The city's education department supplies craft and technology workshops in its primary schools. For the coming school year we are putting out to tender a self-assembly kit for a small battery robot that holds felt-tip pens and draws with them.

1. Volume is 1,000 kits a year. We aim at €9 a kit, pens and battery included.
2. It draws in three colours at once, by itself, with no steering or programming. The pattern should be loose and different each time.
3. It takes our stock felt-tips: plastic barrel 8.3 mm (±0.1 mm between batches), 145 mm long with the cap on, cap 57 mm. Pupils change pens without tools. Pens stay where they are set while drawing, and can be capped in place.
4. It works on an A3 sheet. Across the short side, its drawing points must have at least 100 mm left to wander.
5. It runs at 1.5 V on alkaline AA cells (IEC LR6), drawing about 0.9 W, for at least 2.5 hours. It has an on/off switch.
6. Ready to draw, it weighs at most 125 g, because it will fall off desks.
7. It stands capped in a storage cube of 250 mm inside.
8. Children knock it. With the base held, 3 N sideways on its top must do no lasting harm. Nor must 2 N downwards on its outermost parts.
9. It should look like a character, with a face that can be read across a classroom. The body is left bare for pupils to paint.
10. Pupils aged ten and up build it with classroom hand tools and glue, under a teacher. They do no soldering.
11. Electrical parts and fasteners are common trade items, so that we can tender for spares separately.

---

**What the brief comes down to**

The robot has to move three pens about at random, on 0.9 W, within 125 g and €9. The loads are small: its own weight of about 1.2 N, whatever moves it, a 3 N knock at the top and 2 N on the rim.

**Getting it to wander**

1. *Shaking, not wheels.* Two common plastic geared motors weigh about 60 g, even without wheels. In place of one plain motor, a weight and its cover (27 g), they would bring a 119 g robot to about 152 g. So the pens are the feet, and an off-centre weight on a bare motor shaft shakes them along.

2. *Three pens.* Three feet stand without rocking, however deep each pen is set; four would have to be matched. The pens stand 75 mm from the centre, 120° apart. Turning on the spot they draw a 150 mm circle, which leaves 297 − 150 = 147 mm on A3. At the brief's limit the radius could be 98 mm, but the claws would then span about 258 mm, too wide to stand square in the cube.

3. *A level shaft.* On an upright shaft the weight would only push sideways. On a level one it also lifts the front pens once a turn, and the sideways part then shoves them over.

4. *The size of the weight.* It has 1.0 g centred 10.9 mm off the shaft, so 11 g·mm. At an estimated 5,500 rpm (576 rad/s) that gives 11.1×10⁻⁶ × 576² = 3.7 N, over three times the robot's weight. The two are equal at about 3,100 rpm, which leaves room for a tired cell.

5. *Where it spins.* It sweeps a 21 mm radius, and the shaft lies only 7.75 mm under the plate, so it turns through a slot in a lip at the plate's front, with 1.8 mm behind it. Bare, it could catch fingers and hair, and if it came off it would fly at 0.0109 × 576 = 6.3 m/s. So a folded cover on the plate and another under it close it in, 1.5 mm outside its sweep. At 1 g it would hit them with only 0.02 J. Two M3 screws clamp both covers, so that they open only with tools. Covers (4.5 g), screws and nuts (2.9 g) and lip (1.5 g) add 9 g. A steel half-disc of 7.5 mm radius and 5 mm thickness has the same unbalance and would just fit underneath, with 0.25 mm to spare. It needs turning and milling, though, while a plastic weight comes off the laser that cuts the rest. The €9 decides.

**What the motor must give**

- Lifting the weight from rest takes 0.010 N × 10.9 mm = 0.11 mN·m. A 130-size motor with a 1.5 V winding gives about 0.5 running and 1.5 at stall.
- The weight's middle overhangs the front bush by about 4 mm, on a 26 mm bearing span. The bush carries 3.7 × (1 + 4/26) = 4.3 N, or 1.0 MPa on 2 × 2.1 mm.
- No reducer is needed.
- One 4.8 mm cable tie, rated 220 N, pulls the can's flat against the plate. Film tape stops it creeping.

**One flat plate that carries everything**

6. *3 mm MDF, laser-cut.* A moulded body needs a tool; even a €5,000 one adds €5 to each of the first 1,000 kits. An acrylic plate would be about 14 g heavier. MDF is cheap and takes paint. The switch snaps into panels of 2 to 3 mm, so 3 mm is also the thickest it allows.

7. *Placing parts without measuring.* Lines 0.3 mm deep, scored in the underside, show pupils where the motor's tail and the cell holder go.

**Holding a pen with nothing but a hole**

8. *A flat and a shallow V.* A clamp would add pieces for each pen, and a plain round hole would grip only within a few hundredths. Here a flat faces a 140° V, 8.0 mm across for the 8.3 mm barrel, inside an 8.9 mm circle. The thin barrel is pressed oval into the 0.3 mm of room at each side and acts as the spring. I estimate 21 to 28 N to slide it, and 11 to 42 N over the scatter of barrels and holes. At 8.1 mm across, the loosest fit would start near 4 N and could relax to 2 N, less than the 2.4 N that a front pen carries.

**A head that can be knocked**

9. *A spring neck.* On a stiff rod, 3 N at the top of the head puts 3 × 137 = 411 N·mm on the foot, or 164 N of pull at a seat 5 mm wide. A close-wound spring of 0.7 mm stainless wire, 3.5 mm across with 97 close turns, is meant to fold over instead and come back.

10. *Standing upright.* The turns are wound with 7 N of initial tension, so they stay shut up to 7 × 1.4 = 10 N·mm. The head's weight puts less than 1 N·mm on them. Without that tension the head would hang over.

11. *One screw for two jobs.* A 3 × 12 wood screw comes up through the cell holder and the plate. The spring's open foot turns screw down on its end, as its nut.

**Claws**

12. *Separate pieces.* Cut in one with the plate they would lie flat, and the blank would grow from about 160 × 147 to 220 × 190 mm. As separate pieces they rise 13° like raised hands, and fit into gaps on the sheet.

**Power**

13. *One AA cell.* 0.9 W at 1.5 V is 0.6 A, so 2.5 hours take 1.5 Ah, about what an alkaline cell gives at that current. A second cell with its holder adds about 27 g and breaks the mass limit.

14. *One loop of wire.* It runs from cell to switch to motor and back. The leads stay over 20 mm behind the weight, and a clip holds the longest. The motor takes 2.1 A at stall at most; the switch is rated 3 A.

**Making**

- Plate and claws: laser-cut from the same 3 mm MDF. The plate is scored and cut in one set-up.
- Head: laser-cut from 3 mm red cast acrylic, with its film on.
- Weight: laser-cut from 3 mm red acetal, which bears a knurled shaft without cracking. Its hole is then drilled and reamed to 1.98 mm in a jig.
- Covers: cut and creased from 0.8 mm polypropylene sheet, folded, and welded at the corners before packing.
- Neck: wound from hard stainless wire with its eye, then stress-relieved.
- Bought: motor, switch, cell holder, cell, tie, tapes, wire clip, link wire, receptacles, screws, washer, lock nuts and pens. The motor's tags are soldered and the switch leads crimped before packing.

**Assembly and service**

1. Glue the claws into the plate on a flat table, with two stacked 3 mm offcuts under each claw's jaws to set the tilt.
2. Snap in the switch from above.
3. Press the weight on the shaft, backing the shaft's tail, until the shaft stands out by the thickness of a 3 mm offcut.
4. Tape the motor to its scored bracket and pull the tie tight. Set one cover over the weight and one under it, and clamp both with two screws and lock nuts.
5. Stick the holder in place and drive the foot screw up through it.
6. Push the two receptacles on the switch, then fit the clip and the lead.
7. Screw the head to the neck's eye, and turn the neck down on the foot screw, holding it by its foot.
8. Push in the pens from above, level the plate, cap the pens and fit the cell.

The cell comes out from below by finger recesses. An uncapped pen pulls out upwards.

**Check against the brief**

1. €9: not costed. Prices for 1,000 kits, with cutting and packing, have to be added up before release. Laser-cut sheet, the plastic weight and the friction-held pens serve it; the two covers add to it.
2. Three colours, unsteered: three pens, met; the motion is to be tested.
3. Pens: tool-free change, met but for the tightest fit, which is to be tested: it slides at a little over 40 N, which pupils have to try by hand. Capping in place: met only with the barrel held, since a cap takes about 10 N, more than a relaxed hole may hold. Staying put is to be tested. With the weight at the bottom of its turn, each front pen carries about 2.4 N. The loosest fit starts near 11 N, and the plastic may relax to half of that, 5.5 N. A barrel of 8.0 mm or less falls through.
4. Room on A3: met, 147 mm against 100 mm.
5. 1.5 V and switch: met. 0.9 W and 2.5 hours: to be tested, as the 1.5 Ah leave no margin. If the cell falls short, a smaller weight must bring the current down.
6. Mass: about 119 g as drawn, against 125 g, but partly from estimated masses and without the cut-out. A complete kit has to be weighed.
7. Cube: met, 218 mm wide, 189 mm deep and 227 mm high, against 250 mm.
8. 3 N on the head: not shown. The stress in the folded neck's wire has to be worked out, and the neck then tested. 2 N on a claw: to be tested. The wrist sees 2 × 33 / 6.15 = 11 MPa, against about 23 MPa for MDF, but the glue is near its limit. Standing free, the robot tips first, at about 1.1 to 1.7 N on a front claw. A fall can break a claw, and the brief expects falls, so this stays open: the wrist and its glued joint must be made stronger, unless the buyer agrees to claws that are glued back on.
9. Character, bare body: met in form; legibility across a room is to be tested.
10. No soldering by pupils: met. Pressing the weight on with classroom tools is to be tested.
11. Trade parts: met for everything electrical and for the screws, lock nuts, washer and tie. The neck spring, which also serves as a nut, is our own part. May it stay so, if we hand over its drawing for your spares tender?

One need is missed: safety at stall. The circuit has no fuse, so a stalled motor must be switched off by hand.

- A thermal switch on the motor's can must cut off a stalled motor before it can burn a finger. The temperature at which it opens has to be found by test. With its leads it must stay within the 6 g left under the mass limit.

To the buyer: the model that follows still has the motor without a cut-out. That holds up its release: no kit should reach a class until it is put right, and the cut-out, the covers, the neck, the claws and the pen holes have been tried.

design.py (build123d, millimetres) builds the pieces and their assembly, and ends with product, the parts list, where each made piece names the folder of its shop programs. Its other words: bodies: what moves as one, the first standing still; joins: how the copies of a body hold; joints: a tree, each at 0 in the pose drawn; after: joints that move first; holds_by: the pair that keeps a setting, or hand, or load; lifted: off the floor for this move; flexible: thin and springy; cables: drawn only; order: each copy with the way it comes from, and how far; show: about six seconds of the product at work; comes_out: pulls right out; in_place: wound, tied or threaded where it sits; yearly: how many are made in a year; spec: the ratings, loads, sizes and flows of such a product; drives: what moves each axis. Part 1 of 2:

FILE: design.py
"""ArtistBot: a drawing robot that stands on three felt-tip pens and is shaken along by an off-centre weight."""
import math

from build123d import *


SHEET = 3  # MDF, acrylic and acetal
ON_FLOOR = Align.CENTER, Align.CENTER, Align.MIN
HANGING = Align.CENTER, Align.CENTER, Align.MAX

# Plate
PLATE_TOP = 90  # over the ends of the pen caps
PLATE_Z = PLATE_TOP - SHEET
CORNERS = 210, 330, 90  # green, yellow and blue pen
PEN_R = 75  # plate centre to pen axis
SIDE_R = 40  # plate centre to the middle of a hollow side
CORNER_R = 89  # plate centre to the blunt end of a corner
CORNER_W = 16
CORNER_ROUND = 3
NOTCH_L, NOTCH_W = 6.5, 4.25  # takes a claw
SPARE_HOLE_AT = -36, 8
SPARE_HOLE_D = 2.5
TIE_Y = -29
SLOT_L = 9
SLOT_W = 2.3  # the strap's thickness and 1; the laser cuts no narrower slot in this sheet
SLOT_SPAN = 21.5  # the land between the two tie slots
SWITCH_AT = -37.5, -18.5
SCORE_W, SCORE_DEPTH = 0.15, 0.3  # brackets scored in the underside, which place motor and holder
SCORE_GAP, SCORE_LEG = 0.3, 5  # round the part, and along its sides

# Claw
# It is slid home while the plate lies flat on the table, and rests on two stacked offcuts of the sheet under its jaws:
# the table sets its root flush and the offcuts its tilt, and wood glue fixes the tang.
CLAW_TILT = 13
TANG_W = NOTCH_W - 0.15  # room for the glue
TANG_L = 7
TANG_LEAD_IN = 0.4
CLAW_HEEL = 13.5, 10.5  # these: along the claw from its root, and out from its middle
CLAW_KNUCKLE = 24.5, 12.5
CLAW_TIP = 45.5, 6
CLAW_JAW = 25.5, 6.5
CLAW_THROAT = 18.5
CLAW_ROUND = 1  # tips and throat

# Head, from its screw hole
HEAD_YAW = 35
HEAD_LEAN = 7
HEAD_W = 44
JAW_W = 49
JAW_Z = 1
JAW_H = 11.5
NECK_W = 11
NECK_DROP = 4.5
BROWS = 60, 53.5  # tops of the left and the right half
BROW_ROUNDS = 7, 4
PARTING_W = 3.5
PARTING_X = 1
PARTING_Z = 47
EYE_Z = 37
EYES = (-10, 12), (11.5, 9.5)  # place and diameter
MOUTH_W = 32
MOUTH_H = 3.5
MOUTH_Z = 14
HEAD_ROUND = 1

# Neck spring, from its foot
# Close-wound: its initial tension holds the head upright; when knocked it folds over and springs back.
NECK_D = 3.5
NECK_WIRE = 0.7
NECK_H = 77.5  # to the middle of the eye
NECK_TURNS = 97
NECK_TENSION = 7  # N, wound into the close turns
NECK_RIB = 0.2  # depth of the groove between two turns
FOOT_TURNS = 4  # wound open, as the thread for the foot screw
FOOT_PITCH = 0.9  # the screw's coarser thread spreads these turns, so that they pinch it and stay where they are set
SEAT_D = 5  # the wider end turn, which lies flat on the plate
SEAT_ANGLE = 225
COIL_R, SEAT_R = (NECK_D - NECK_WIRE) / 2, (SEAT_D - NECK_WIRE) / 2
COIL_END = NECK_WIRE / 2 + (FOOT_TURNS + 0.5) * FOOT_PITCH + NECK_TURNS * NECK_WIRE  # where the wire turns up to the eye
LOOP_BORE = 3.2  # the eye behind the head
LOOP_R = (LOOP_BORE + NECK_WIRE) / 2
LOOP_ANGLE = 300

# Weight, from the shaft
WEIGHT_NOSE_R = 3
WEIGHT_L = 20
WEIGHT_W = 16
WEIGHT_ROUND = 2
WEIGHT_BORE = 1.98  # pressed on the knurl of the 130 motor's 2 mm shaft
WEIGHT_GAP = 1.5  # to the motor's boss
WEIGHT_SWING = 8

# 130 motor, from the front of its can
MOTOR_D = 20.1
MOTOR_FLATS = 15.1
MOTOR_OUT = 2  # beyond the plate's hollow side: the weight clears the cover's back by 1.8, and by 0.3 if pressed home to the boss
TAPE_W, TAPE_L, TAPE_T = 12, 16, 0.2  # keeps the can from creeping under the tie
MOTOR_DROP = TAPE_T + MOTOR_FLATS / 2
MOTOR_Z = PLATE_Z - MOTOR_DROP
CAN_L = 20
CAN_WALL = 0.5
CAN_ROUND = 1.2
BOSS_D = 6.1
BOSS_H = 1.6
BUSH_D = 5
BUSH_L = 2.1
END_CAP_L = 5
END_CAP_WALL = 1.2
TAIL_BOSS_H = 2
SHAFT_D = 2
SHAFT_OUT = 9
SHAFT_L = 37
SHAFT_PLAY = 0.04
KNURL_D, KNURL_RIDGES, KNURL_RIDGE = 2.06, 8, 0.2  # under the weight
MAGNET_BORE = 13.6
MAGNET_W = 11
MAGNET_L = 12
ARMATURE_Z = -10  # middle of stack, coils and magnets
STACK_D = 13
STACK_L = 9
STACK_HUB_D = 4.4
TOOTH_W = 1.8
SHOE_T = 0.9
SLOT_MOUTH = 1.6
COIL_FROM, COIL_TO = 2.4, 4.8  # along a tooth
COIL_T = 1.5
COLLAR_D = 3.6
COLLAR_L = 1.5
END_FLOAT = 0.2
COMMUTATOR_D = 4
COMMUTATOR_L = 6
RISER_D = 7.6
COMMUTATOR_Z = END_CAP_WALL + END_FLOAT - CAN_L - END_CAP_L
COIL_WIRE = 0.3
BRUSH_Z = -21.5
BRUSH_T = 0.15
BRUSH_W = 1.6
BRUSH_L = 4.5  # from its carrier to the commutator
BRUSH_PRESS = 0.04
TAG_X = 6.6
TAG_T, TAG_W, TAG_OUT = 0.4, 2, 3

# Covers round the weight, one on the plate and one under it, over a slot in the plate's front lip
COVER_T = 0.8
COVER_R = 22.5  # shaft to the inside; the weight sweeps 21
COVER_L = 10  # inside, along the shaft
COVER_GAP = 0.5  # to the motor's can
COVER_Y = -SIDE_R - MOTOR_OUT - COVER_GAP - COVER_T - COVER_L / 2
COVER_W = 66  # over the flanges, and the width of the lip
COVER_LIP = 20  # the lip's length, partly inside the plate
COVER_SCREWS = 56  # between the two screws
COVER_BOSS_W = 7.5  # notch for the motor's boss

# Cable tie 4.8 x 200
TIE_W = 4.8
TIE_T = 1.3
TIE_ARCH = 1.3
TIE_HEAD = 5.6, 7.9, 8  # outward, across and along the strap
TIE_HEAD_DROP = 1

# Rocker switch in its version for thick panels
ROCKER_SWITCH_L = 15  # rim length, in front of the panel
ROCKER_SWITCH_W = 10.5  # rim width
ROCKER_SWITCH_RIM = 1.5  # rim thickness
ROCKER_SWITCH_CUT_L = 13.5  # cut-out length
ROCKER_SWITCH_CUT_W = 8.5  # cut-out width
ROCKER_SWITCH_PANEL_MIN = 2  # thinnest panel
ROCKER_SWITCH_PANEL_MAX = 3  # thickest panel
ROCKER_SWITCH_DEPTH = 10.5  # body depth behind the panel's front, without the tabs
ROCKER_SWITCH_TILT = 11  # tilt of the rocker to either side
ROCKER_SWITCH_TAB_W = 2.8  # width of the push-on tabs
ROCKER_SWITCH_TAB_T = 0.8  # their thickness
ROCKER_SWITCH_TAB_L = 6  # length of the tabs
ROCKER_SWITCH_TABS = [[0, 0], [5, 0]]  # tabs' places, x and y
SWITCH_CUT_L = ROCKER_SWITCH_CUT_L + 0.2  # the data sheet's length for panels over 1.5

# Holder for one IEC LR6 (AA) cell
HOLDER_L, HOLDER_W, HOLDER_H = 58, 17, 15
HOLDER_WALL = 1.2
HOLDER_FLOOR = 1.6
HOLDER_HOLE = 3.2  # countersunk in the middle of the floor, for the foot screw, which holds it to the plate
HOLDER_ANGLE = 20
LIP_L = 16
LIP_GAP = 13.5
FINGER_L, FINGER_DEPTH = 12, 7
EYELET_D = 2
EYELET_BORE, EYELET_DEPTH = 0.6, 1.5
CONTACT_D = 7
CONTACT_T = 0.4
STUD_CONTACT_H = 1
SPRING_WIRE = 0.6
SPRING_TURNS = 3
SPRING_PRESS = 0.3
PAD_L, PAD_W = 54, 15  # film tape, which keeps the holder from turning on its screw
CELL_D, CELL_L = 14.3, 50.3
CELL_PIP_D, CELL_PIP_H = 5.1, 1.2
BAY_D = 14.6  # takes the largest IEC 60086 cell, 14.5
CELL_Z = HOLDER_FLOOR + BAY_D / 2
HOLDER_END = HOLDER_L / 2 - HOLDER_WALL
CELL_PLUS = -HOLDER_END + CONTACT_T + STUD_CONTACT_H

# Wiring
WIRE_D = 1.2
FLAG_L, FLAG_WALL = 5.5, 0.4  # push-on receptacle for a 2.8 x 0.8 tab
FLAG_GRIP = 0.1  # its rolls spring apart on the tab
CRIMP_D, CRIMP_L = 1.5, 3.5
FLAG_OUT = ROCKER_SWITCH_TAB_W / 2 + FLAG_WALL + CRIMP_L  # middle of the tab to the mouth of the crimp
CLIP_L, CLIP_W, CLIP_H = 6, 6, 3.4
CLIP_MOUTH = 0.9
CLIP_DROP = 2  # plate to wire
CLIP_PLACE, CLIP_ANGLE = (24, -9), 30

# Felt-tip pen, from the closed end of its cap
PEN_L = 145.5
BARREL_D = 8.3
BARREL_WALL = 0.8
PEN_SHOULDER = 46
PEN_NECK_D = 7
PEN_TAPER_D, PEN_TAPER_L = 7.7, 3  # leads the barrel into its cap, and into the plate
PEN_CONE = 20, 30
PEN_NOSE_D = 3.6
NIB_D = 2
NIB_TIP = 15
NIB_L = 40
RESERVOIR_L = 85
PLUG_H = 1.5
PLUG_D = 8
PLUG_DEPTH = 7
# The plate holds each pen between a flat and a shallow V. The thin barrel is the spring: it is pressed oval with 35 N,
# into the room at its sides, and slides at 21 to 28 N; each 0.1 of scatter changes that by 7 to 9 N.
PEN_HOLE = BARREL_D + 0.6
PEN_GRIP = 0.3
PEN_FLATS = 180, 20, -20  # where the three flats lie, from the way to the claw
CAP_L = 57.5
CAP_DS = 9.2, 9.8  # at the closed and at the open end
CAP_RIM_D, CAP_RIM_H = 10.3, 3
CAP_ROUND = 1.5
CAP_GRIP = 0.1
CAP_PULL = CAP_L - NIB_TIP + 5  # until it is clear of the nib

# Fasteners
THREAD_D = 3
SCREW_HOLE = 3.4  # ISO 273 medium clearance
SCREW_L, SCREW_HEAD_D, SCREW_HEAD_H = 10, 5.6, 2.4  # ISO 7045 M3 x 10
FOOT_SCREW_L, FOOT_SCREW_HEAD_D, FOOT_SCREW_TIP = 12, 6, 3.6  # countersunk wood screw 3 x 12, whose 2.1 core fits the spring's bore
FOOT_SCREW_PILOT = 2.2  # in the plate
NUT_FLATS, NUT_HEXAGON, NUT_H = 5.5, 2.4, 4  # ISO 10511
WASHER_HOLE = 3.2
LARGE_WASHER_D, LARGE_WASHER_T = 9, 0.8  # ISO 7093, the head's flat seat on the eye


def polar(radius, angle, across=0):
    """The point at a radius along an angle, and so far to the left of that line."""
    return Vector(radius, across).rotate(Axis.Z, angle)


# Each scored bracket: the middle of a part's end, the way into the part, and its width
BRACKETS = [(polar(SIDE_R + MOTOR_OUT - CAN_L - END_CAP_L, -90), -90, MOTOR_D),
            *[(polar(-HOLDER_L / 2, a), a, HOLDER_W) for a in (HOLDER_ANGLE, HOLDER_ANGLE + 180)]]


def bracket(middle, angle, width):
    """The four points of a scored bracket round the end of a part."""
    half = width / 2 + SCORE_GAP
    return [middle + polar(x, angle, y) for x, y in ((SCORE_LEG, half), (-SCORE_GAP, half), (-SCORE_GAP, -half), (SCORE_LEG, -half))]


def make_plate():
    turns = sorted(CORNERS)
    with BuildSketch() as pen_hole:
        Circle(PEN_HOLE / 2)
        for a in PEN_FLATS:
            with PolarLocations((BARREL_D - PEN_GRIP) / 2, 1, a):
                Rectangle(PEN_HOLE, PEN_HOLE, align=(Align.MIN, Align.CENTER), mode=Mode.SUBTRACT)
    with BuildPart() as plate:
        with BuildSketch() as outline:
            with BuildLine():
                for a in turns:
                    Line(polar(CORNER_R, a, -CORNER_W / 2), polar(CORNER_R, a, CORNER_W / 2))
                    ThreePointArc(polar(CORNER_R, a, CORNER_W / 2), polar(SIDE_R, a + 60), polar(CORNER_R, a + 120, -CORNER_W / 2))
            make_face()
            fillet(outline.vertices(), CORNER_ROUND)
            with Locations((0, COVER_Y)):  # the lip, and the slot that the weight turns in
                RectangleRounded(COVER_W, COVER_LIP, CORNER_ROUND)
                Rectangle(2 * COVER_R, COVER_L, mode=Mode.SUBTRACT)
            with Locations((0, COVER_Y)), GridLocations(COVER_SCREWS, 0, 2, 1):
                Circle(SCREW_HOLE / 2, mode=Mode.SUBTRACT)
            with PolarLocations(CORNER_R, 3, turns[0]):  # notches for the claws
                Rectangle(2 * NOTCH_L, NOTCH_W, mode=Mode.SUBTRACT)
            with PolarLocations(PEN_R, 3, turns[0]):
                add(pen_hole.sketch, mode=Mode.SUBTRACT)
            Circle(FOOT_SCREW_PILOT / 2, mode=Mode.SUBTRACT)
            with Locations(SPARE_HOLE_AT):
                Circle(SPARE_HOLE_D / 2, mode=Mode.SUBTRACT)
            with Locations(SWITCH_AT):
                Rectangle(ROCKER_SWITCH_CUT_W, SWITCH_CUT_L, mode=Mode.SUBTRACT)
            with Locations((0, TIE_Y)), GridLocations(SLOT_SPAN + SLOT_W, 0, 2, 1):
                Rectangle(SLOT_W, SLOT_L, mode=Mode.SUBTRACT)
        extrude(amount=SHEET)
        with BuildSketch():
            for mark in BRACKETS:
                with BuildLine():
                    Polyline(bracket(*mark))
                    offset(amount=SCORE_W / 2)
                make_face()
        extrude(amount=SCORE_DEPTH, mode=Mode.SUBTRACT)
    return plate.part


def make_claw():
    half = [(0, TANG_W / 2), (TANG_L, TANG_W / 2), CLAW_HEEL, CLAW_KNUCKLE, CLAW_TIP, CLAW_JAW]
    with BuildPart() as claw:
        with BuildSketch() as outline:
            Polygon(*[(x, -y) for x, y in half], (CLAW_THROAT, 0), *half[::-1], align=None)
            fillet([*outline.vertices().group_by(Axis.X)[-1], outline.vertices().sort_by_distance((CLAW_THROAT, 0))[0]], CLAW_ROUND)
            chamfer(outline.vertices().group_by(Axis.X)[0], TANG_LEAD_IN)
        extrude(amount=SHEET)
    return claw.part


def make_head():
    with BuildPart() as head:
        with BuildSketch() as outline:
            with Locations((-HEAD_W / 2, JAW_Z)):
                Rectangle(HEAD_W, BROWS[1] - JAW_Z, align=Align.MIN)
                Rectangle(HEAD_W / 2 + PARTING_X - PARTING_W / 2, BROWS[0] - JAW_Z, align=Align.MIN)
            fillet(outline.vertices().group_by(Axis.X)[0].sort_by(Axis.Y)[-1], BROW_ROUNDS[0])
            fillet(outline.vertices().group_by(Axis.X)[-1].sort_by(Axis.Y)[-1], BROW_ROUNDS[1])
            with Locations((0, JAW_Z)):
                Rectangle(JAW_W, JAW_H, align=(Align.CENTER, Align.MIN))
            Rectangle(NECK_W, 2 * NECK_DROP)
            with Locations((PARTING_X, PARTING_Z)):
                Rectangle(PARTING_W, BROWS[0], align=(Align.CENTER, Align.MIN), mode=Mode.SUBTRACT)
            corners = [v for v in outline.vertices() if all(e.geom_type == GeomType.LINE for e in outline.edges() if e.distance_to(v) < 0.01)]
            fillet(corners, HEAD_ROUND)
            for x, d in EYES:
                with Locations((x, EYE_Z)):
                    Circle(d / 2, mode=Mode.SUBTRACT)
            with Locations((0, MOUTH_Z)):
                Rectangle(MOUTH_W, MOUTH_H, mode=Mode.SUBTRACT)
            Circle(SCREW_HOLE / 2, mode=Mode.SUBTRACT)
        extrude(amount=SHEET)
    return head.part


def make_weight():
    corner = Vector(WEIGHT_W / 2 - WEIGHT_ROUND, WEIGHT_ROUND - WEIGHT_L)
    flank = math.degrees(math.atan2(corner.Y, corner.X) + math.acos((WEIGHT_NOSE_R - WEIGHT_ROUND) / corner.length))
    with BuildPart() as weight:
        with BuildSketch():
            with BuildLine():
                nose = CenterArc((0, 0), WEIGHT_NOSE_R, flank, 90 - flank)
                heel = CenterArc(corner, WEIGHT_ROUND, -90, 90 + flank)
                Line(heel @ 1, nose @ 0)
                Line((0, -WEIGHT_L), heel @ 0)
                mirror(about=Plane.YZ)
            make_face()
        extrude(amount=SHEET)
        Hole(WEIGHT_BORE / 2)
    return weight.part


def make_cover(depth):
    """A folded pocket, from the open side with its flanges."""
    with BuildPart() as cover:
        Box(2 * (COVER_R + COVER_T), COVER_L + 2 * COVER_T, depth + COVER_T, align=ON_FLOOR)
        Box(COVER_W, COVER_L + 2 * COVER_T, COVER_T, align=ON_FLOOR)
        Box(2 * COVER_R, COVER_L, depth, align=ON_FLOOR, mode=Mode.SUBTRACT)
        with GridLocations(COVER_SCREWS, 0, 2, 1):
            Cylinder(SCREW_HOLE / 2, COVER_T, align=ON_FLOOR, mode=Mode.SUBTRACT)
    return cover.part


def make_upper_cover():
    return make_cover(COVER_R - MOTOR_DROP - SHEET)


def make_lower_cover():
    with BuildPart() as cover:
        add(make_cover(COVER_R + MOTOR_DROP))
        with Locations((0, -COVER_L / 2)):  # slips over the motor's boss from below
            Box(COVER_BOSS_W, COVER_T, MOTOR_DROP + COVER_BOSS_W / 2, align=(Align.CENTER, Align.MAX, Align.MIN), mode=Mode.SUBTRACT)
    return cover.part


def make_neck_spring():
    with BuildPart() as spring:
        with BuildSketch(Plane.XZ):  # the turns, as a ribbed ring on its seat
            bore, root = COIL_R - NECK_WIRE / 2, NECK_D / 2 - NECK_RIB
            levels = [COIL_END + NECK_WIRE / 2 - k * NECK_WIRE for k in range(int(COIL_END / NECK_WIRE))]
            with BuildLine():
                for top, bottom in zip(levels, levels[1:]):
                    SagittaArc((root, top), (root, bottom), NECK_RIB)
                Polyline((root, levels[-1]), (root, NECK_WIRE), (SEAT_R, NECK_WIRE))
                SagittaArc((SEAT_R, NECK_WIRE), (SEAT_R, 0), NECK_WIRE / 2)
                Polyline((SEAT_R, 0), (bore, 0), (bore, levels[0]), (root, levels[0]))
            make_face()
        revolve(axis=Axis.Z)
        with BuildLine() as tail:
            rise = TangentArc((-COIL_R, 0, COIL_END), (-COIL_R, -COIL_R, COIL_END + COIL_R), tangent=(0, -1, 0))
            leg = Line(rise @ 1, (-COIL_R, -COIL_R, NECK_H))
            add(Edge.make_circle(LOOP_R, Plane.XZ.offset(COIL_R).shift_origin(leg @ 1 - Vector(LOOP_R, 0)), 0, LOOP_ANGLE))
        with BuildSketch(Plane(rise @ 0, z_dir=rise % 0)):
            Circle(NECK_WIRE / 2)
        sweep(path=tail.line)
    return spring.part


def can_section(inset=0):
    """The flat-sided section of the 130 frame."""
    with BuildSketch() as section:
        Circle(MOTOR_D / 2 - inset)
        Rectangle(MOTOR_D, MOTOR_FLATS - 2 * inset, mode=Mode.INTERSECT)
    return section.sketch


def make_motor_can():
    with BuildPart() as can:
        extrude(can_section(), -CAN_L)
        fillet(can.faces().sort_by(Axis.Z)[-1].edges(), CAN_ROUND)
        extrude(can_section(CAN_WALL).moved(Pos(0, 0, -CAN_WALL)), -CAN_L, mode=Mode.SUBTRACT)
        Cylinder(BOSS_D / 2, BOSS_H, align=ON_FLOOR)
        Hole(BUSH_D / 2)
    return can.part


def make_sleeve(outside, bore, length):
    with BuildPart() as sleeve:
        with BuildSketch():
            Circle(outside / 2)
            Circle(bore / 2, mode=Mode.SUBTRACT)
        extrude(amount=length)
    return sleeve.part


def make_motor_bush():
    return make_sleeve(BUSH_D, SHAFT_D + SHAFT_PLAY, BUSH_L)


def make_motor_magnet():
    with BuildPart() as magnet:
        with BuildSketch():
            Circle(MOTOR_D / 2 - CAN_WALL)
            Circle(MAGNET_BORE / 2, mode=Mode.SUBTRACT)
            Rectangle(MOTOR_D, MAGNET_W, align=(Align.MIN, Align.CENTER), mode=Mode.INTERSECT)
        extrude(amount=MAGNET_L / 2, both=True)
    return magnet.part


def make_motor_end_cap():
    with BuildPart() as cap:
        extrude(can_section(), -END_CAP_L)
        extrude(can_section(CAN_WALL), END_CAP_WALL)  # spigot in the can
        extrude(can_section(CAN_WALL + END_CAP_WALL).moved(Pos(0, 0, END_CAP_WALL)), -END_CAP_L, mode=Mode.SUBTRACT)
        with Locations((0, 0, -END_CAP_L)):
            Cylinder(BOSS_D / 2, TAIL_BOSS_H, align=HANGING)
        Hole((SHAFT_D + SHAFT_PLAY) / 2)  # the tail bearing
        with PolarLocations(0, 2), Locations((TAG_X, COMMUTATOR_D / 2 - TAG_W / 4, -END_CAP_L)):
            Box(TAG_T, TAG_W, END_CAP_L, mode=Mode.SUBTRACT)
    return cap.part


def make_motor_brush():
    tag_end = -CAN_L - END_CAP_L - TAG_OUT - BRUSH_Z
    leaf_x = COMMUTATOR_D / 2 - BRUSH_PRESS
    with BuildPart() as brush:
        with Locations((leaf_x, BRUSH_L)):  # the leaf bears on the side that faces a magnet
            Box(BRUSH_T, BRUSH_L + COMMUTATOR_D / 2, BRUSH_W, align=(Align.MIN, Align.MAX, Align.CENTER))
        with Locations((TAG_X + TAG_T / 2, BRUSH_L)):  # its carrier
            Box(TAG_X + TAG_T / 2 - leaf_x, TAG_T, BRUSH_W, align=(Align.MAX, Align.MAX, Align.CENTER))
            Box(TAG_T, BRUSH_L - COMMUTATOR_D / 2, BRUSH_W, align=(Align.MAX, Align.MAX, Align.CENTER))
        with Locations((TAG_X, COMMUTATOR_D / 2 - TAG_W / 4, tag_end)):  # solder tag
            Box(TAG_T, TAG_W, BRUSH_W / 2 - tag_end, align=ON_FLOOR)
    return brush.part


def make_motor_shaft():
    with BuildPart() as shaft:
        Cylinder(SHAFT_D / 2, SHAFT_L, align=HANGING)
        chamfer(shaft.edges().filter_by(GeomType.CIRCLE), SHAFT_D / 10)
        with BuildSketch(Plane.XY.offset(BOSS_H + WEIGHT_GAP - SHAFT_OUT)), PolarLocations((KNURL_D - KNURL_RIDGE) / 2, KNURL_RIDGES):
            RegularPolygon(KNURL_RIDGE / 2, 4)
        extrude(amount=SHEET)
    return shaft.part


def make_motor_stack():
    with BuildPart() as stack:
        with BuildSketch():
            Circle(STACK_D / 2)
            Circle(STACK_D / 2 - SHOE_T, mode=Mode.SUBTRACT)
            with PolarLocations(STACK_D / 2, 3, 60):
                Rectangle(4 * SHOE_T, SLOT_MOUTH, mode=Mode.SUBTRACT)
            with PolarLocations(0, 3):
                Rectangle((STACK_D - SHOE_T) / 2, TOOTH_W, align=(Align.MIN, Align.CENTER))
            Circle(STACK_HUB_D / 2)
            Circle(SHAFT_D / 2, mode=Mode.SUBTRACT)
        extrude(amount=STACK_L / 2, both=True)
    return stack.part


def make_motor_coil():
    with BuildPart() as coil:
        with BuildSketch(Plane.YZ.offset(COIL_FROM)):
            RectangleRounded(TOOTH_W + 2 * COIL_T, STACK_L + 2 * COIL_T, COIL_T)
            Rectangle(TOOTH_W, STACK_L, mode=Mode.SUBTRACT)
        extrude(amount=COIL_TO - COIL_FROM)
        with Locations((COIL_FROM + COIL_WIRE, 0)), GridLocations(0, TOOTH_W + COIL_T, 1, 2):  # its two ends, to neighbouring bars
            Cylinder(COIL_WIRE / 2, ARMATURE_Z - COMMUTATOR_Z - COMMUTATOR_L, align=HANGING)
    return coil.part


def make_motor_commutator():
    with BuildPart() as commutator:
        Cylinder(COMMUTATOR_D / 2, COMMUTATOR_L, align=ON_FLOOR)
        with Locations((0, 0, COMMUTATOR_L)):  # risers for the coil ends
            Cylinder(RISER_D / 2, TAG_T, align=HANGING)
        with PolarLocations(COMMUTATOR_D / 2 - TAG_T, 3):  # gaps between the three bars
            Box(RISER_D, TAG_T / 2, COMMUTATOR_L, align=(Align.MIN, Align.CENTER, Align.MIN), mode=Mode.SUBTRACT)
        Hole(SHAFT_D / 2)
    return commutator.part


def make_motor_collar():
    return make_sleeve(COLLAR_D, SHAFT_D, COLLAR_L)


def make_motor_tape():
    with BuildPart() as tape:
        Box(TAPE_W, TAPE_L, TAPE_T, align=HANGING)
    return tape.part


def tie_loop(out):
    """The strap's inner or outer line about the motor's axis: over the plate, down the slots and round the can."""
    x, r, low = SLOT_SPAN / 2 + out, MOTOR_D / 2 + out, -MOTOR_FLATS / 2 - out
    top = MOTOR_DROP + SHEET + out / 2
    with BuildSketch(Plane.XZ) as loop:
        with BuildLine():
            touch = polar(r, math.degrees(math.atan2(MOTOR_DROP, x) - math.acos(r / math.hypot(x, MOTOR_DROP))))
            foot = (math.sqrt(r * r - low * low), low)
            Polyline((x, top), (x, MOTOR_DROP), touch)
            RadiusArc(touch, foot, r)
            Line(foot, (0, low))
            mirror(about=Plane.YZ)
            ThreePointArc((x, top), (0, top + TIE_ARCH + out / 2), (-x, top))
        make_face()
    return loop.sketch


def make_cable_tie():
    head_x, head_z = -SLOT_SPAN / 2 - TIE_HEAD[0] / 2, MOTOR_DROP - TIE_HEAD_DROP - TIE_HEAD[2] / 2
    with BuildPart() as tie:
        with Locations((head_x, 0, head_z)):
            Box(*TIE_HEAD)
            fillet(tie.edges().filter_by(Axis.X), TIE_T)
            Box(TIE_HEAD[0], TIE_W + TIE_T / 2, 2 * TIE_T, mode=Mode.SUBTRACT)  # the ratchet's window
            Box(TIE_HEAD[0], TIE_W + TIE_T / 2, TIE_T)  # the tail, cut flush
        extrude(tie_loop(TIE_T), TIE_W / 2, both=True)
        extrude(tie_loop(0), TIE_W, both=True, mode=Mode.SUBTRACT)
    return tie.part


def make_rocker_switch_housing():
    with BuildPart() as housing:
        with Locations((0, 0, ROCKER_SWITCH_RIM / 2)):
            Box(ROCKER_SWITCH_L, ROCKER_SWITCH_W, ROCKER_SWITCH_RIM)
        fillet(housing.edges().filter_by(Axis.Z), 1)
        chamfer(housing.faces().sort_by(Axis.Z)[-1].edges(), 0.5)
        with Locations((0, 0, -ROCKER_SWITCH_DEPTH / 2)):
            Box(ROCKER_SWITCH_CUT_L - 0.3, ROCKER_SWITCH_CUT_W - 0.3, ROCKER_SWITCH_DEPTH)
        with BuildSketch(Plane.XZ):  # snap wedges at both ends; their slopes take every panel thickness
            end = ROCKER_SWITCH_CUT_L / 2 - 0.2
            Polygon((end, -ROCKER_SWITCH_PANEL_MIN), (end + 0.75, -ROCKER_SWITCH_PANEL_MAX - 0.4), (end, -ROCKER_SWITCH_DEPTH * 0.65), align=None)
            mirror(about=Plane.YZ)
        extrude(amount=ROCKER_SWITCH_CUT_W * 0.22, both=True)
        with Locations((0, 0, -2.5 - ROCKER_SWITCH_L / 10)):  # well for the rocker
            Box(ROCKER_SWITCH_CUT_L - 2.3, ROCKER_SWITCH_CUT_W - 1.7, ROCKER_SWITCH_L, align=(Align.CENTER, Align.CENTER, Align.MIN), mode=Mode.SUBTRACT)
        with Locations(Location((0, 0, ROCKER_SWITCH_RIM / 2), (90, 0, 0))):
            Cylinder(0.65, ROCKER_SWITCH_CUT_W - 0.8, mode=Mode.SUBTRACT)  # the rocker's pivots snap in here
        with Locations(*[(x, y, -ROCKER_SWITCH_DEPTH - ROCKER_SWITCH_TAB_L / 2) for x, y in ROCKER_SWITCH_TABS]):
            Box(ROCKER_SWITCH_TAB_T, ROCKER_SWITCH_TAB_W, ROCKER_SWITCH_TAB_L)
        with Locations(*[Location((x, y, -ROCKER_SWITCH_DEPTH - ROCKER_SWITCH_TAB_L * 0.6), (0, 90, 0)) for x, y in ROCKER_SWITCH_TABS]):
            Cylinder(ROCKER_SWITCH_TAB_W / 7, 2, mode=Mode.SUBTRACT)
    return housing.part


def make_rocker_switch_rocker():
    r, slope = ROCKER_SWITCH_CUT_L / 2 - 1.3, math.tan(math.radians(ROCKER_SWITCH_TILT))
    top = ROCKER_SWITCH_RIM / 2 + 0.3  # height of the V's bottom above the pivot
    with BuildPart() as level:
        with BuildSketch(Plane.XZ):
            Circle(r)
            Polygon((0, top), (r, top + r * slope), (r, -2), (-r, -2), (-r, top + r * slope), align=None, mode=Mode.INTERSECT)
        extrude(amount=ROCKER_SWITCH_CUT_W / 2 - 1, both=True)
        with Locations(Location((0, 0, 0), (90, 0, 0))):
            Cylinder(0.6, ROCKER_SWITCH_CUT_W - 0.9)
        with BuildSketch(Plane(Location((0.55 * r, 0, top + 0.55 * r * slope), (0, -ROCKER_SWITCH_TILT, 0)))):
            Rectangle(r * 0.4, 0.6)  # I: on
        extrude(amount=-0.2, mode=Mode.SUBTRACT)
        with BuildSketch(Plane(Location((-0.55 * r, 0, top + 0.55 * r * slope), (0, ROCKER_SWITCH_TILT, 0)))):
            Circle(r * 0.2)  # O: off
            Circle(r * 0.2 - 0.5, mode=Mode.SUBTRACT)
        extrude(amount=-0.2, mode=Mode.SUBTRACT)
    with BuildPart() as rocker:
        with Locations(Location((0, 0, ROCKER_SWITCH_RIM / 2), (0, -ROCKER_SWITCH_TILT, 0))):
            add(level.part)
    return rocker.part


def make_holder_tray():
    with BuildPart() as tray:
        Box(HOLDER_L, HOLDER_W, HOLDER_H, align=ON_FLOOR)
        fillet(tray.edges().filter_by(Axis.Z), HOLDER_WALL)
        with BuildSketch(Plane.YZ):  # the cell's bed, with lips that it snaps past
            with Locations((0, CELL_Z)):
                Circle(BAY_D / 2)
                Rectangle(LIP_GAP, HOLDER_H, align=(Align.CENTER, Align.MIN))
        extrude(amount=HOLDER_END, both=True, mode=Mode.SUBTRACT)
        with Locations((0, 0, HOLDER_FLOOR)), GridLocations(HOLDER_END + LIP_L / 2, 0, 2, 1):
            Box(HOLDER_END - LIP_L / 2, BAY_D, HOLDER_H, align=ON_FLOOR, mode=Mode.SUBTRACT)
        with Locations((0, 0, HOLDER_H)), GridLocations(LIP_L + FINGER_L, 0, 2, 1):  # room for fingers
            Box(FINGER_L, HOLDER_W, FINGER_DEPTH, align=HANGING, mode=Mode.SUBTRACT)
        with Locations((0, 0, CELL_Z)):
            Cylinder(EYELET_D / 2, HOLDER_L, rotation=(0, 90, 0), mode=Mode.SUBTRACT)
        with Locations((0, 0, HOLDER_FLOOR)):
            CounterSinkHole(HOLDER_HOLE / 2, FOOT_SCREW_HEAD_D / 2, counter_sink_angle=90)
    return tray.part


def make_holder_terminal():
    """A contact disc riveted through the end wall, with its solder eyelet outside."""
    with BuildPart() as terminal:
        Cylinder(CONTACT_D / 2, CONTACT_T, align=ON_FLOOR)
        Cylinder(EYELET_D / 2, HOLDER_WALL, align=HANGING)
        with Locations((0, 0, -HOLDER_WALL)):
            Cylinder(EYELET_D, CONTACT_T, align=HANGING)
        with Locations((0, 0, -HOLDER_WALL - CONTACT_T)):
            Cylinder(EYELET_BORE / 2, EYELET_DEPTH, align=ON_FLOOR, mode=Mode.SUBTRACT)
    return terminal.part


def make_plus_contact():
    with BuildPart() as contact:
        add(make_holder_terminal())
        Cylinder(EYELET_D, CONTACT_T + STUD_CONTACT_H, align=ON_FLOOR)
    return contact.part


def make_minus_spring():
    height = HOLDER_END - CELL_PLUS - CELL_L - CONTACT_T - SPRING_WIRE / 2 + SPRING_PRESS
    radius = CONTACT_D / 2 - SPRING_WIRE
    coil = Helix(height / SPRING_TURNS, height, radius, center=(0, 0, CONTACT_T), cone_angle=-math.degrees(math.atan(radius / 3 / height)))
    with BuildPart() as spring:
        with BuildSketch(Plane(coil @ 0, z_dir=coil % 0)):
            Circle(SPRING_WIRE / 2)
        sweep(path=coil, is_frenet=True)
        add(make_holder_terminal())
    return spring.part


def make_holder_pad():
    with BuildPart() as pad:
        Box(PAD_L, PAD_W, TAPE_T, align=HANGING)
        Hole(HOLDER_HOLE / 2)
    return pad.part


def make_flag_receptacle():
    """From the end of its tab; the lead leaves sideways, along y."""
    with BuildPart() as flag:
        with BuildSketch():
            RectangleRounded(ROCKER_SWITCH_TAB_T + 2 * FLAG_WALL, ROCKER_SWITCH_TAB_W + 2 * FLAG_WALL, FLAG_WALL)
        extrude(amount=FLAG_L)
        with BuildSketch(Plane.XZ), Locations((0, CRIMP_D)):  # crimp barrel
            Circle(CRIMP_D / 2)
        extrude(amount=-FLAG_OUT)
        with Locations(Plane.XZ.offset(-FLAG_OUT) * Pos(0, CRIMP_D)):
            Cylinder(WIRE_D / 2, CRIMP_L / 2, align=ON_FLOOR, mode=Mode.SUBTRACT)
        Box(ROCKER_SWITCH_TAB_T - FLAG_GRIP, ROCKER_SWITCH_TAB_W, FLAG_L, align=ON_FLOOR, mode=Mode.SUBTRACT)
        Box(ROCKER_SWITCH_TAB_T, FLAG_WALL, FLAG_L, align=(Align.MIN, Align.CENTER, Align.MIN), mode=Mode.SUBTRACT)  # seam between the rolls
    return flag.part


def make_wire_clip():
    with BuildPart() as clip:
        Box(CLIP_L, CLIP_W, CLIP_DROP / 2, align=HANGING)
        Box(CLIP_L / 2, CLIP_W / 2, CLIP_H, align=HANGING)
        with Locations((0, 0, -CLIP_DROP)):
            Cylinder(WIRE_D / 2, CLIP_L, rotation=(0, 90, 0), mode=Mode.SUBTRACT)
            Box(CLIP_L, CLIP_MOUTH, CLIP_H, align=HANGING, mode=Mode.SUBTRACT)
    return clip.part


def make_cell():
    with BuildPart() as cell:
        Cylinder(CELL_D / 2, CELL_L - CELL_PIP_H, align=ON_FLOOR)
        chamfer(cell.edges().filter_by(GeomType.CIRCLE), CELL_PIP_H / 3)
        Cylinder(CELL_PIP_D / 2, CELL_L, align=ON_FLOOR)
    return cell.part


def make_pen_barrel():
    top, bore = PEN_L - PLUG_H, BARREL_D / 2 - BARREL_WALL
    outside = [(PEN_NOSE_D / 2, PEN_CONE[0]), (PEN_NECK_D / 2, PEN_CONE[1]), (PEN_NECK_D / 2, PEN_SHOULDER), (PEN_TAPER_D / 2, PEN_SHOULDER), (BARREL_D / 2, PEN_SHOULDER + PEN_TAPER_L), (BARREL_D / 2, top)]
    inside = [(bore, top), (bore, PEN_SHOULDER + BARREL_WALL), (PEN_NECK_D / 2 - BARREL_WALL, PEN_SHOULDER + BARREL_WALL), (PEN_NECK_D / 2 - BARREL_WALL, PEN_CONE[1]), (NIB_D / 2, PEN_CONE[0] + 2 * NIB_D), (NIB_D / 2, PEN_CONE[0])]
    with BuildPart() as barrel:
        with BuildSketch(Plane.XZ):
            Polygon(*outside, *inside, align=None)
        revolve(axis=Axis.Z)
    return barrel.part


def make_pen_nib():
    with BuildPart() as nib:
        Cylinder(NIB_D / 2, NIB_L, align=ON_FLOOR)
        chamfer(nib.edges().sort_by(Axis.Z)[0], NIB_D / 3)
    return nib.part


def make_pen_reservoir():
    with BuildPart() as reservoir:
        Cylinder(BARREL_D / 2 - BARREL_WALL, RESERVOIR_L, align=ON_FLOOR)
        Cylinder(NIB_D / 2, NIB_TIP + NIB_L - PEN_SHOULDER - BARREL_WALL, align=ON_FLOOR, mode=Mode.SUBTRACT)
    return reservoir.part


def make_pen_plug():
    with BuildPart() as plug:
        Cylinder(PLUG_D / 2, PLUG_H, align=ON_FLOOR)
        fillet(plug.edges().sort_by(Axis.Z)[-1], 0.8 * PLUG_H)
        Cylinder(BARREL_D / 2 - BARREL_WALL, PLUG_DEPTH, align=HANGING)
    return plug.part


def make_pen_cap():
    bore, rim = (BARREL_D - CAP_GRIP) / 2, CAP_L - CAP_RIM_H
    outside = [(0, 0), (CAP_DS[0] / 2, 0), (CAP_DS[1] / 2, rim), (CAP_RIM_D / 2, rim), (CAP_RIM_D / 2, CAP_L)]
    inside = [(bore, CAP_L), (bore, PEN_SHOULDER), (PEN_NECK_D / 2 + BARREL_WALL / 8, PEN_SHOULDER), (PEN_NECK_D / 2 + BARREL_WALL / 8, CAP_ROUND), (0, CAP_ROUND)]
    with BuildPart() as cap:
        with BuildSketch(Plane.XZ) as profile:
            Polygon(*outside, *inside, align=None)
            fillet(profile.vertices().group_by(Axis.Y)[0].sort_by(Axis.X)[-1], CAP_ROUND)
            fillet(profile.vertices().group_by(Axis.X)[-1], (CAP_RIM_D - CAP_DS[1]) / 3)
        revolve(axis=Axis.Z)
    return cap.part


def make_head_screw():
    with BuildPart() as screw:
        Cylinder(SCREW_HEAD_D / 2, SCREW_HEAD_H, align=ON_FLOOR)
        fillet(screw.edges().sort_by(Axis.Z)[-1], SCREW_HEAD_H / 2)
        with Locations((0, 0, SCREW_HEAD_H)), PolarLocations(0, 2, 0, 180):  # cross recess
            Box(THREAD_D, THREAD_D / 4, THREAD_D / 2, align=HANGING, mode=Mode.SUBTRACT)
        Cylinder(THREAD_D / 2, SCREW_L, align=HANGING)
        chamfer(screw.edges().sort_by(Axis.Z)[0], THREAD_D / 8)
    return screw.part


def make_foot_screw():
    r, head = THREAD_D / 2, FOOT_SCREW_HEAD_D / 2
    with BuildPart() as screw:
        with BuildSketch(Plane.XZ):
            Polygon((0, 0), (0, -FOOT_SCREW_L), (r, FOOT_SCREW_TIP - FOOT_SCREW_L), (r, r - head), (head, 0), align=None)
        revolve(axis=Axis.Z)
        with PolarLocations(0, 2, 0, 180):  # cross recess
            Box(THREAD_D, THREAD_D / 4, THREAD_D / 3, align=HANGING, mode=Mode.SUBTRACT)
    return screw.part


def make_lock_nut():
    with BuildPart() as nut:
        with BuildSketch():
            RegularPolygon(NUT_FLATS / 2, 6, major_radius=False)
        extrude(amount=NUT_HEXAGON)
        Cylinder(0.47 * NUT_FLATS, NUT_H, align=ON_FLOOR)
        fillet(nut.edges().sort_by(Axis.Z)[-1], THREAD_D / 8)
        Hole(THREAD_D / 2)
    return nut.part


def make_large_washer():
    with BuildPart() as washer:
        Cylinder(LARGE_WASHER_D / 2, LARGE_WASHER_T, align=ON_FLOOR)
        fillet(washer.edges().filter_by(GeomType.CIRCLE).sort_by(Axis.Z)[-1], 0.2 * LARGE_WASHER_T)
        Hole(WASHER_HOLE / 2)
    return washer.part

# Where the groups stand
PEN_AT = [Pos(polar(PEN_R, a)) for a in CORNERS]
CLAW_AT = [Pos(polar(CORNER_R - NOTCH_L, a)) * Rot(0, 0, a) * Pos(0, 0, PLATE_TOP) * Rot(0, -CLAW_TILT, 0) * Pos(0, 0, -SHEET) for a in CORNERS]
MOTOR_AT = Pos(0, -SIDE_R - MOTOR_OUT, MOTOR_Z) * Rot(90, 0, 0)
ROTOR_AT = MOTOR_AT * Rot(0, 0, WEIGHT_SWING)
SWITCH_SEAT = Pos(*SWITCH_AT, PLATE_TOP) * Rot(0, 0, 90)
FLAG_AT = [SWITCH_SEAT * Pos(x, y, -ROCKER_SWITCH_DEPTH - ROCKER_SWITCH_TAB_L) * Rot(0, 0, a) for (x, y), a in zip(ROCKER_SWITCH_TABS, (180, 0))]
HOLDER_AT = Pos(0, 0, PLATE_Z - TAPE_T) * Rot(0, 0, HOLDER_ANGLE) * Rot(180, 0, 0)
NECK_AT = Pos(0, 0, PLATE_TOP) * Rot(0, 0, HEAD_YAW)
LOOP_AT = NECK_AT * Pos(-COIL_R - LOOP_R, -COIL_R, NECK_H) * Rot(90, 0, 0)  # z points out of the face
HEAD_AT = LOOP_AT * Pos(0, 0, NECK_WIRE / 2 + LARGE_WASHER_T) * Rot(0, 0, HEAD_LEAN)
CLIP_AT = Pos(*CLIP_PLACE, PLATE_Z) * Rot(0, 0, CLIP_ANGLE)
COVER_SCREW_AT = [Pos(side * COVER_SCREWS / 2, COVER_Y, PLATE_TOP + COVER_T) for side in (-1, 1)]
COVER_NUT_AT = [place * Pos(0, 0, -SHEET - 2 * COVER_T) for place in COVER_SCREW_AT]
COLOURS = {"Green": "#1d5a3c", "Yellow": "#f0dc00", "Blue": "#0078bd"}

if __name__ == "__main__":
    barrel, nib, cap, claw = make_pen_barrel(), make_pen_nib(), make_pen_cap(), make_claw()
    plug, reservoir, flag = make_pen_plug(), make_pen_reservoir(), make_flag_receptacle()
    magnet, brush, coil = make_motor_magnet(), make_motor_brush(), make_motor_coil()
    screw, nut = make_head_screw(), make_lock_nut()
    assembly = Compound(children=[
        Pos(0, 0, PLATE_Z) * make_plate(),  # Plate-1
        *[place * claw for place in CLAW_AT],  # Claw
        NECK_AT * make_neck_spring(),  # Neck spring-1
        HOLDER_AT * Pos(0, 0, HOLDER_FLOOR) * make_foot_screw(),  # Foot screw-1
        HEAD_AT * make_head(),  # Head-1
        *[place * screw for place in (HEAD_AT * Pos(0, 0, SHEET), *COVER_SCREW_AT)],  # Head screw
        HEAD_AT * Rot(180, 0, 0) * make_large_washer(),  # Large washer-1
        *[place * Rot(180, 0, 0) * nut for place in (LOOP_AT * Pos(0, 0, -NECK_WIRE / 2), *COVER_NUT_AT)],  # Lock nut
        MOTOR_AT * make_motor_can(),  # Motor can-1
        MOTOR_AT * Pos(0, 0, BOSS_H - BUSH_L) * make_motor_bush(),  # Motor bush-1
        *[MOTOR_AT * Pos(0, 0, ARMATURE_Z) * Rot(0, 0, a) * magnet for a in (0, 180)],  # Motor magnet
        MOTOR_AT * Pos(0, 0, -CAN_L) * make_motor_end_cap(),  # Motor end cap-1
        *[MOTOR_AT * Pos(0, 0, BRUSH_Z) * Rot(0, 0, a) * brush for a in (0, 180)],  # Motor brush
        ROTOR_AT * Pos(0, 0, SHAFT_OUT) * make_motor_shaft(),  # Motor shaft-1
        ROTOR_AT * Pos(0, 0, ARMATURE_Z) * make_motor_stack(),  # Motor stack-1
        *[ROTOR_AT * Pos(0, 0, ARMATURE_Z) * Rot(0, 0, a) * coil for a in (0, 120, 240)],  # Motor coil
        ROTOR_AT * Pos(0, 0, COMMUTATOR_Z) * make_motor_commutator(),  # Motor commutator-1
        ROTOR_AT * Pos(0, 0, BOSS_H - BUSH_L - END_FLOAT - COLLAR_L) * make_motor_collar(),  # Motor collar-1
        ROTOR_AT * Pos(0, 0, BOSS_H + WEIGHT_GAP) * make_weight(),  # Weight-1
        Pos(0, COVER_Y, PLATE_TOP) * make_upper_cover(),  # Upper cover-1
        Pos(0, COVER_Y, PLATE_Z) * Rot(180, 0, 0) * make_lower_cover(),  # Lower cover-1
        Pos(0, TIE_Y, PLATE_Z) * make_motor_tape(),  # Motor tape-1
        Pos(0, TIE_Y, MOTOR_Z) * make_cable_tie(),  # Cable tie-1
        SWITCH_SEAT * make_rocker_switch_housing(),  # Switch housing-1
        SWITCH_SEAT * make_rocker_switch_rocker(),  # Switch rocker-1
        HOLDER_AT * make_holder_pad(),  # Holder pad-1
        HOLDER_AT * make_holder_tray(),  # Battery holder tray-1
        HOLDER_AT * Pos(-HOLDER_END, 0, CELL_Z) * Rot(0, 90, 0) * make_plus_contact(),  # Plus contact-1
        HOLDER_AT * Pos(HOLDER_END, 0, CELL_Z) * Rot(0, -90, 0) * make_minus_spring(),  # Minus contact spring-1
        HOLDER_AT * Pos(CELL_PLUS + CELL_L, 0, CELL_Z) * Rot(0, -90, 0) * make_cell(),  # Cell-1
        *[place * flag for place in FLAG_AT],  # Flag receptacle
        CLIP_AT * make_wire_clip(),  # Wire clip-1
        PEN_AT[0] * barrel,  # Green pen-1
        PEN_AT[1] * barrel,  # Yellow pen-1
        PEN_AT[2] * barrel,  # Blue pen-1
        PEN_AT[0] * Pos(0, 0, NIB_TIP) * nib,  # Green nib-1
        PEN_AT[1] * Pos(0, 0, NIB_TIP) * nib,  # Yellow nib-1
        PEN_AT[2] * Pos(0, 0, NIB_TIP) * nib,  # Blue nib-1
        *[place * Pos(0, 0, PEN_SHOULDER + BARREL_WALL) * reservoir for place in PEN_AT],  # Ink reservoir
        *[place * Pos(0, 0, PEN_L - PLUG_H) * plug for place in PEN_AT],  # Pen plug
        PEN_AT[0] * cap,  # Green cap-1
        PEN_AT[1] * cap,  # Yellow cap-1
        PEN_AT[2] * cap,  # Blue cap-1
    ])


def spot(place, x=0, y=0, z=0):
    """A point of a group, in the product's frame."""
    return [round(v, 2) for v in (place * Pos(x, y, z)).position]


def wire(finish, *points):
    """A lead under the plate; at each point it heads from the one before to the one after."""
    ways = [(Vector(b) - Vector(a)).normalized() for a, b in zip((points[0], *points), (*points[1:], points[-1]))]
    return {"d": WIRE_D, "finish": finish, "through": [["frame", list(point), list(way)] for point, way in zip(points, ways)]}


MOTOR = "brushed DC toy motor FA-130, 1.5 V, 8500 rpm, 2.1 A at stall, knurled shaft"
SWITCH = "rectangular rocker switch 15 x 10.5, cut-out 13.5 x 8.5 in panels of 2 to 3 mm, 1-pole, 3 A"
HOLDER = "battery holder 1 x AA, 58 x 17 x 15, leads, 1.5 V"
PEN = "felt-tip pen 8.3 x 145 with cap"
RED = "#cc0a1a plastic"
STATOR = ["Motor can-1", "Motor bush-1", "Motor magnet-1", "Motor magnet-2", "Motor end cap-1", "Motor brush-1", "Motor brush-2"]
ROTOR = ["Motor shaft-1", "Motor stack-1", "Motor coil-1", "Motor coil-2", "Motor coil-3", "Motor commutator-1", "Motor collar-1"]
PENS = {c: [f"{c} pen-1", f"{c} nib-1", f"Ink reservoir-{k}", f"Pen plug-{k}"] for k, c in enumerate(COLOURS, 1)}
UP, DOWN = [0, 0, 1], [0, 0, -1]
FACE = list(polar(1, HEAD_YAW - 90))
BACK = [-v for v in FACE]

PLUS, MINUS = [spot(HOLDER_AT, side * (HOLDER_L / 2 + CONTACT_T), 0, CELL_Z) for side in (-1, 1)]
SWITCH_OUT, SWITCH_IN = [[spot(place, 0, y, CRIMP_D) for y in (FLAG_OUT - CRIMP_L / 2, FLAG_OUT)] for place in FLAG_AT]
MOTOR_MINUS, MOTOR_PLUS = [spot(MOTOR_AT * Rot(0, 0, a), TAG_X, COMMUTATOR_D / 2 - TAG_W / 4, -CAN_L - END_CAP_L - TAG_OUT) for a in (0, 180)]
IN_CLIP = [spot(CLIP_AT, x, 0, -CLIP_DROP) for x in (CLIP_L / 2, -CLIP_L / 2)]

product = {
    "name": "ArtistBot pen-holding drawing robot",
    "yearly": 1000,
    "pieces": {
        "Plate": {"folder": "plate", "material": "MDF", "finish": "MDF"},
        "Claw": {"folder": "claw", "material": "MDF", "finish": "MDF"},
        "Head": {"folder": "head", "material": "acrylic", "finish": RED},
        "Weight": {"folder": "weight", "material": "acetal (POM)", "finish": RED},
        "Upper cover": {"folder": "upper_cover", "material": "PP", "finish": "white plastic"},
        "Lower cover": {"folder": "lower_cover", "material": "PP", "finish": "white plastic"},
        "Neck spring": {"folder": "neck_spring", "material": "stainless spring steel 301", "finish": "stainless steel", "flexible": True},
        "Foot screw": {"bought": "WOOD 3x12"},
        "Large washer": {"bought": "large or penny washer ISO7093 M3, 9 x 0.8, zinc steel", "material": "mild steel", "finish": "zinc steel", "grams": 0.35},
        "Lock nut": {"bought": "ISO10511 M3"},
        "Head screw": {"bought": "ISO7045 M3x10"},
        "Motor can": {"bought": MOTOR, "material": "steel", "finish": "zinc steel", "grams": 5.5},
        "Motor bush": {"bought": MOTOR, "material": "sintered bronze", "finish": "bronze", "grams": 0.2},
        "Motor magnet": {"bought": MOTOR, "material": "ferrite", "finish": "dark grey paint", "grams": 1.8},
        "Motor end cap": {"bought": MOTOR, "material": "pa66", "finish": "#e6e0c8 plastic", "grams": 0.9},
        "Motor brush": {"bought": MOTOR, "material": "phosphor bronze", "finish": "brass", "grams": 0.05, "flexible": True},
        "Motor shaft": {"bought": MOTOR, "material": "steel", "finish": "steel", "grams": 0.9},
        "Motor stack": {"bought": MOTOR, "material": "electrical steel", "finish": "steel", "grams": 3.8},
        "Motor coil": {"bought": MOTOR, "material": "enamelled copper", "finish": "copper", "grams": 0.5},
        "Motor commutator": {"bought": MOTOR, "material": "copper", "finish": "copper", "grams": 0.2},
        "Motor collar": {"bought": MOTOR, "material": "brass", "finish": "brass", "grams": 0.1},
        "Motor tape": {"bought": "double-sided adhesive tape 12 x 16 x 0.2", "material": "PET", "finish": "white plastic", "grams": 0.05},
        "Cable tie": {"bought": "cable tie 4.8 x 200, nylon, 220 N", "material": "pa66", "finish": "natural white nylon", "grams": 0.8, "flexible": True},
        "Switch housing": {"bought": SWITCH, "material": "pa66", "finish": "black plastic", "grams": 1.4},
        "Switch rocker": {"bought": SWITCH, "material": "pa66", "finish": "black plastic", "grams": 0.5},
        "Holder pad": {"bought": "double-sided adhesive tape 54 x 15 x 0.2", "material": "PET", "finish": "white plastic", "grams": 0.2},
        "Battery holder tray": {"bought": HOLDER, "material": "ABS", "finish": "black plastic", "grams": 3.5},
        "Plus contact": {"bought": HOLDER, "material": "steel, nickel plated", "finish": "nickel", "grams": 0.2},
        "Minus contact spring": {"bought": HOLDER, "material": "spring steel, nickel plated", "finish": "nickel", "grams": 0.3, "flexible": True},
        "Flag receptacle": {"bought": "push-on flag receptacle terminal 2.8 x 0.8, crimped, 6 A", "material": "brass", "finish": "tin", "grams": 0.2},
        "Wire clip": {"bought": "self-adhesive wire clip 6 x 6 for 1.2 mm wire", "material": "pa66", "finish": "natural white nylon", "grams": 0.1},
        "Cell": {"bought": "CELL AA", "grams": 23},
        **{f"{c} pen": {"bought": PEN, "material": "PP", "finish": f"{tint} plastic", "grams": 2} for c, tint in COLOURS.items()},
        **{f"{c} nib": {"bought": PEN, "material": "polyester fibre", "finish": f"{tint} paint", "grams": 0.1} for c, tint in COLOURS.items()},
        **{f"{c} cap": {"bought": PEN, "material": "PP", "finish": f"{tint} plastic", "grams": 1.5} for c, tint in COLOURS.items()},
        "Ink reservoir": {"bought": PEN, "material": "polyester fibre", "finish": "white plastic", "grams": 2},
        "Pen plug": {"bought": PEN, "material": "PP", "finish": "black plastic", "grams": 0.3},
    },
    "bodies": {
        "frame": ["Plate-1"],
        "rotor": [*ROTOR, "Weight-1"],
        "rocker": ["Switch rocker-1"],
        **{f"{c.lower()} pen": copies for c, copies in PENS.items()},
        **{f"{c.lower()} cap": [f"{c} cap-1"] for c in COLOURS},
    },
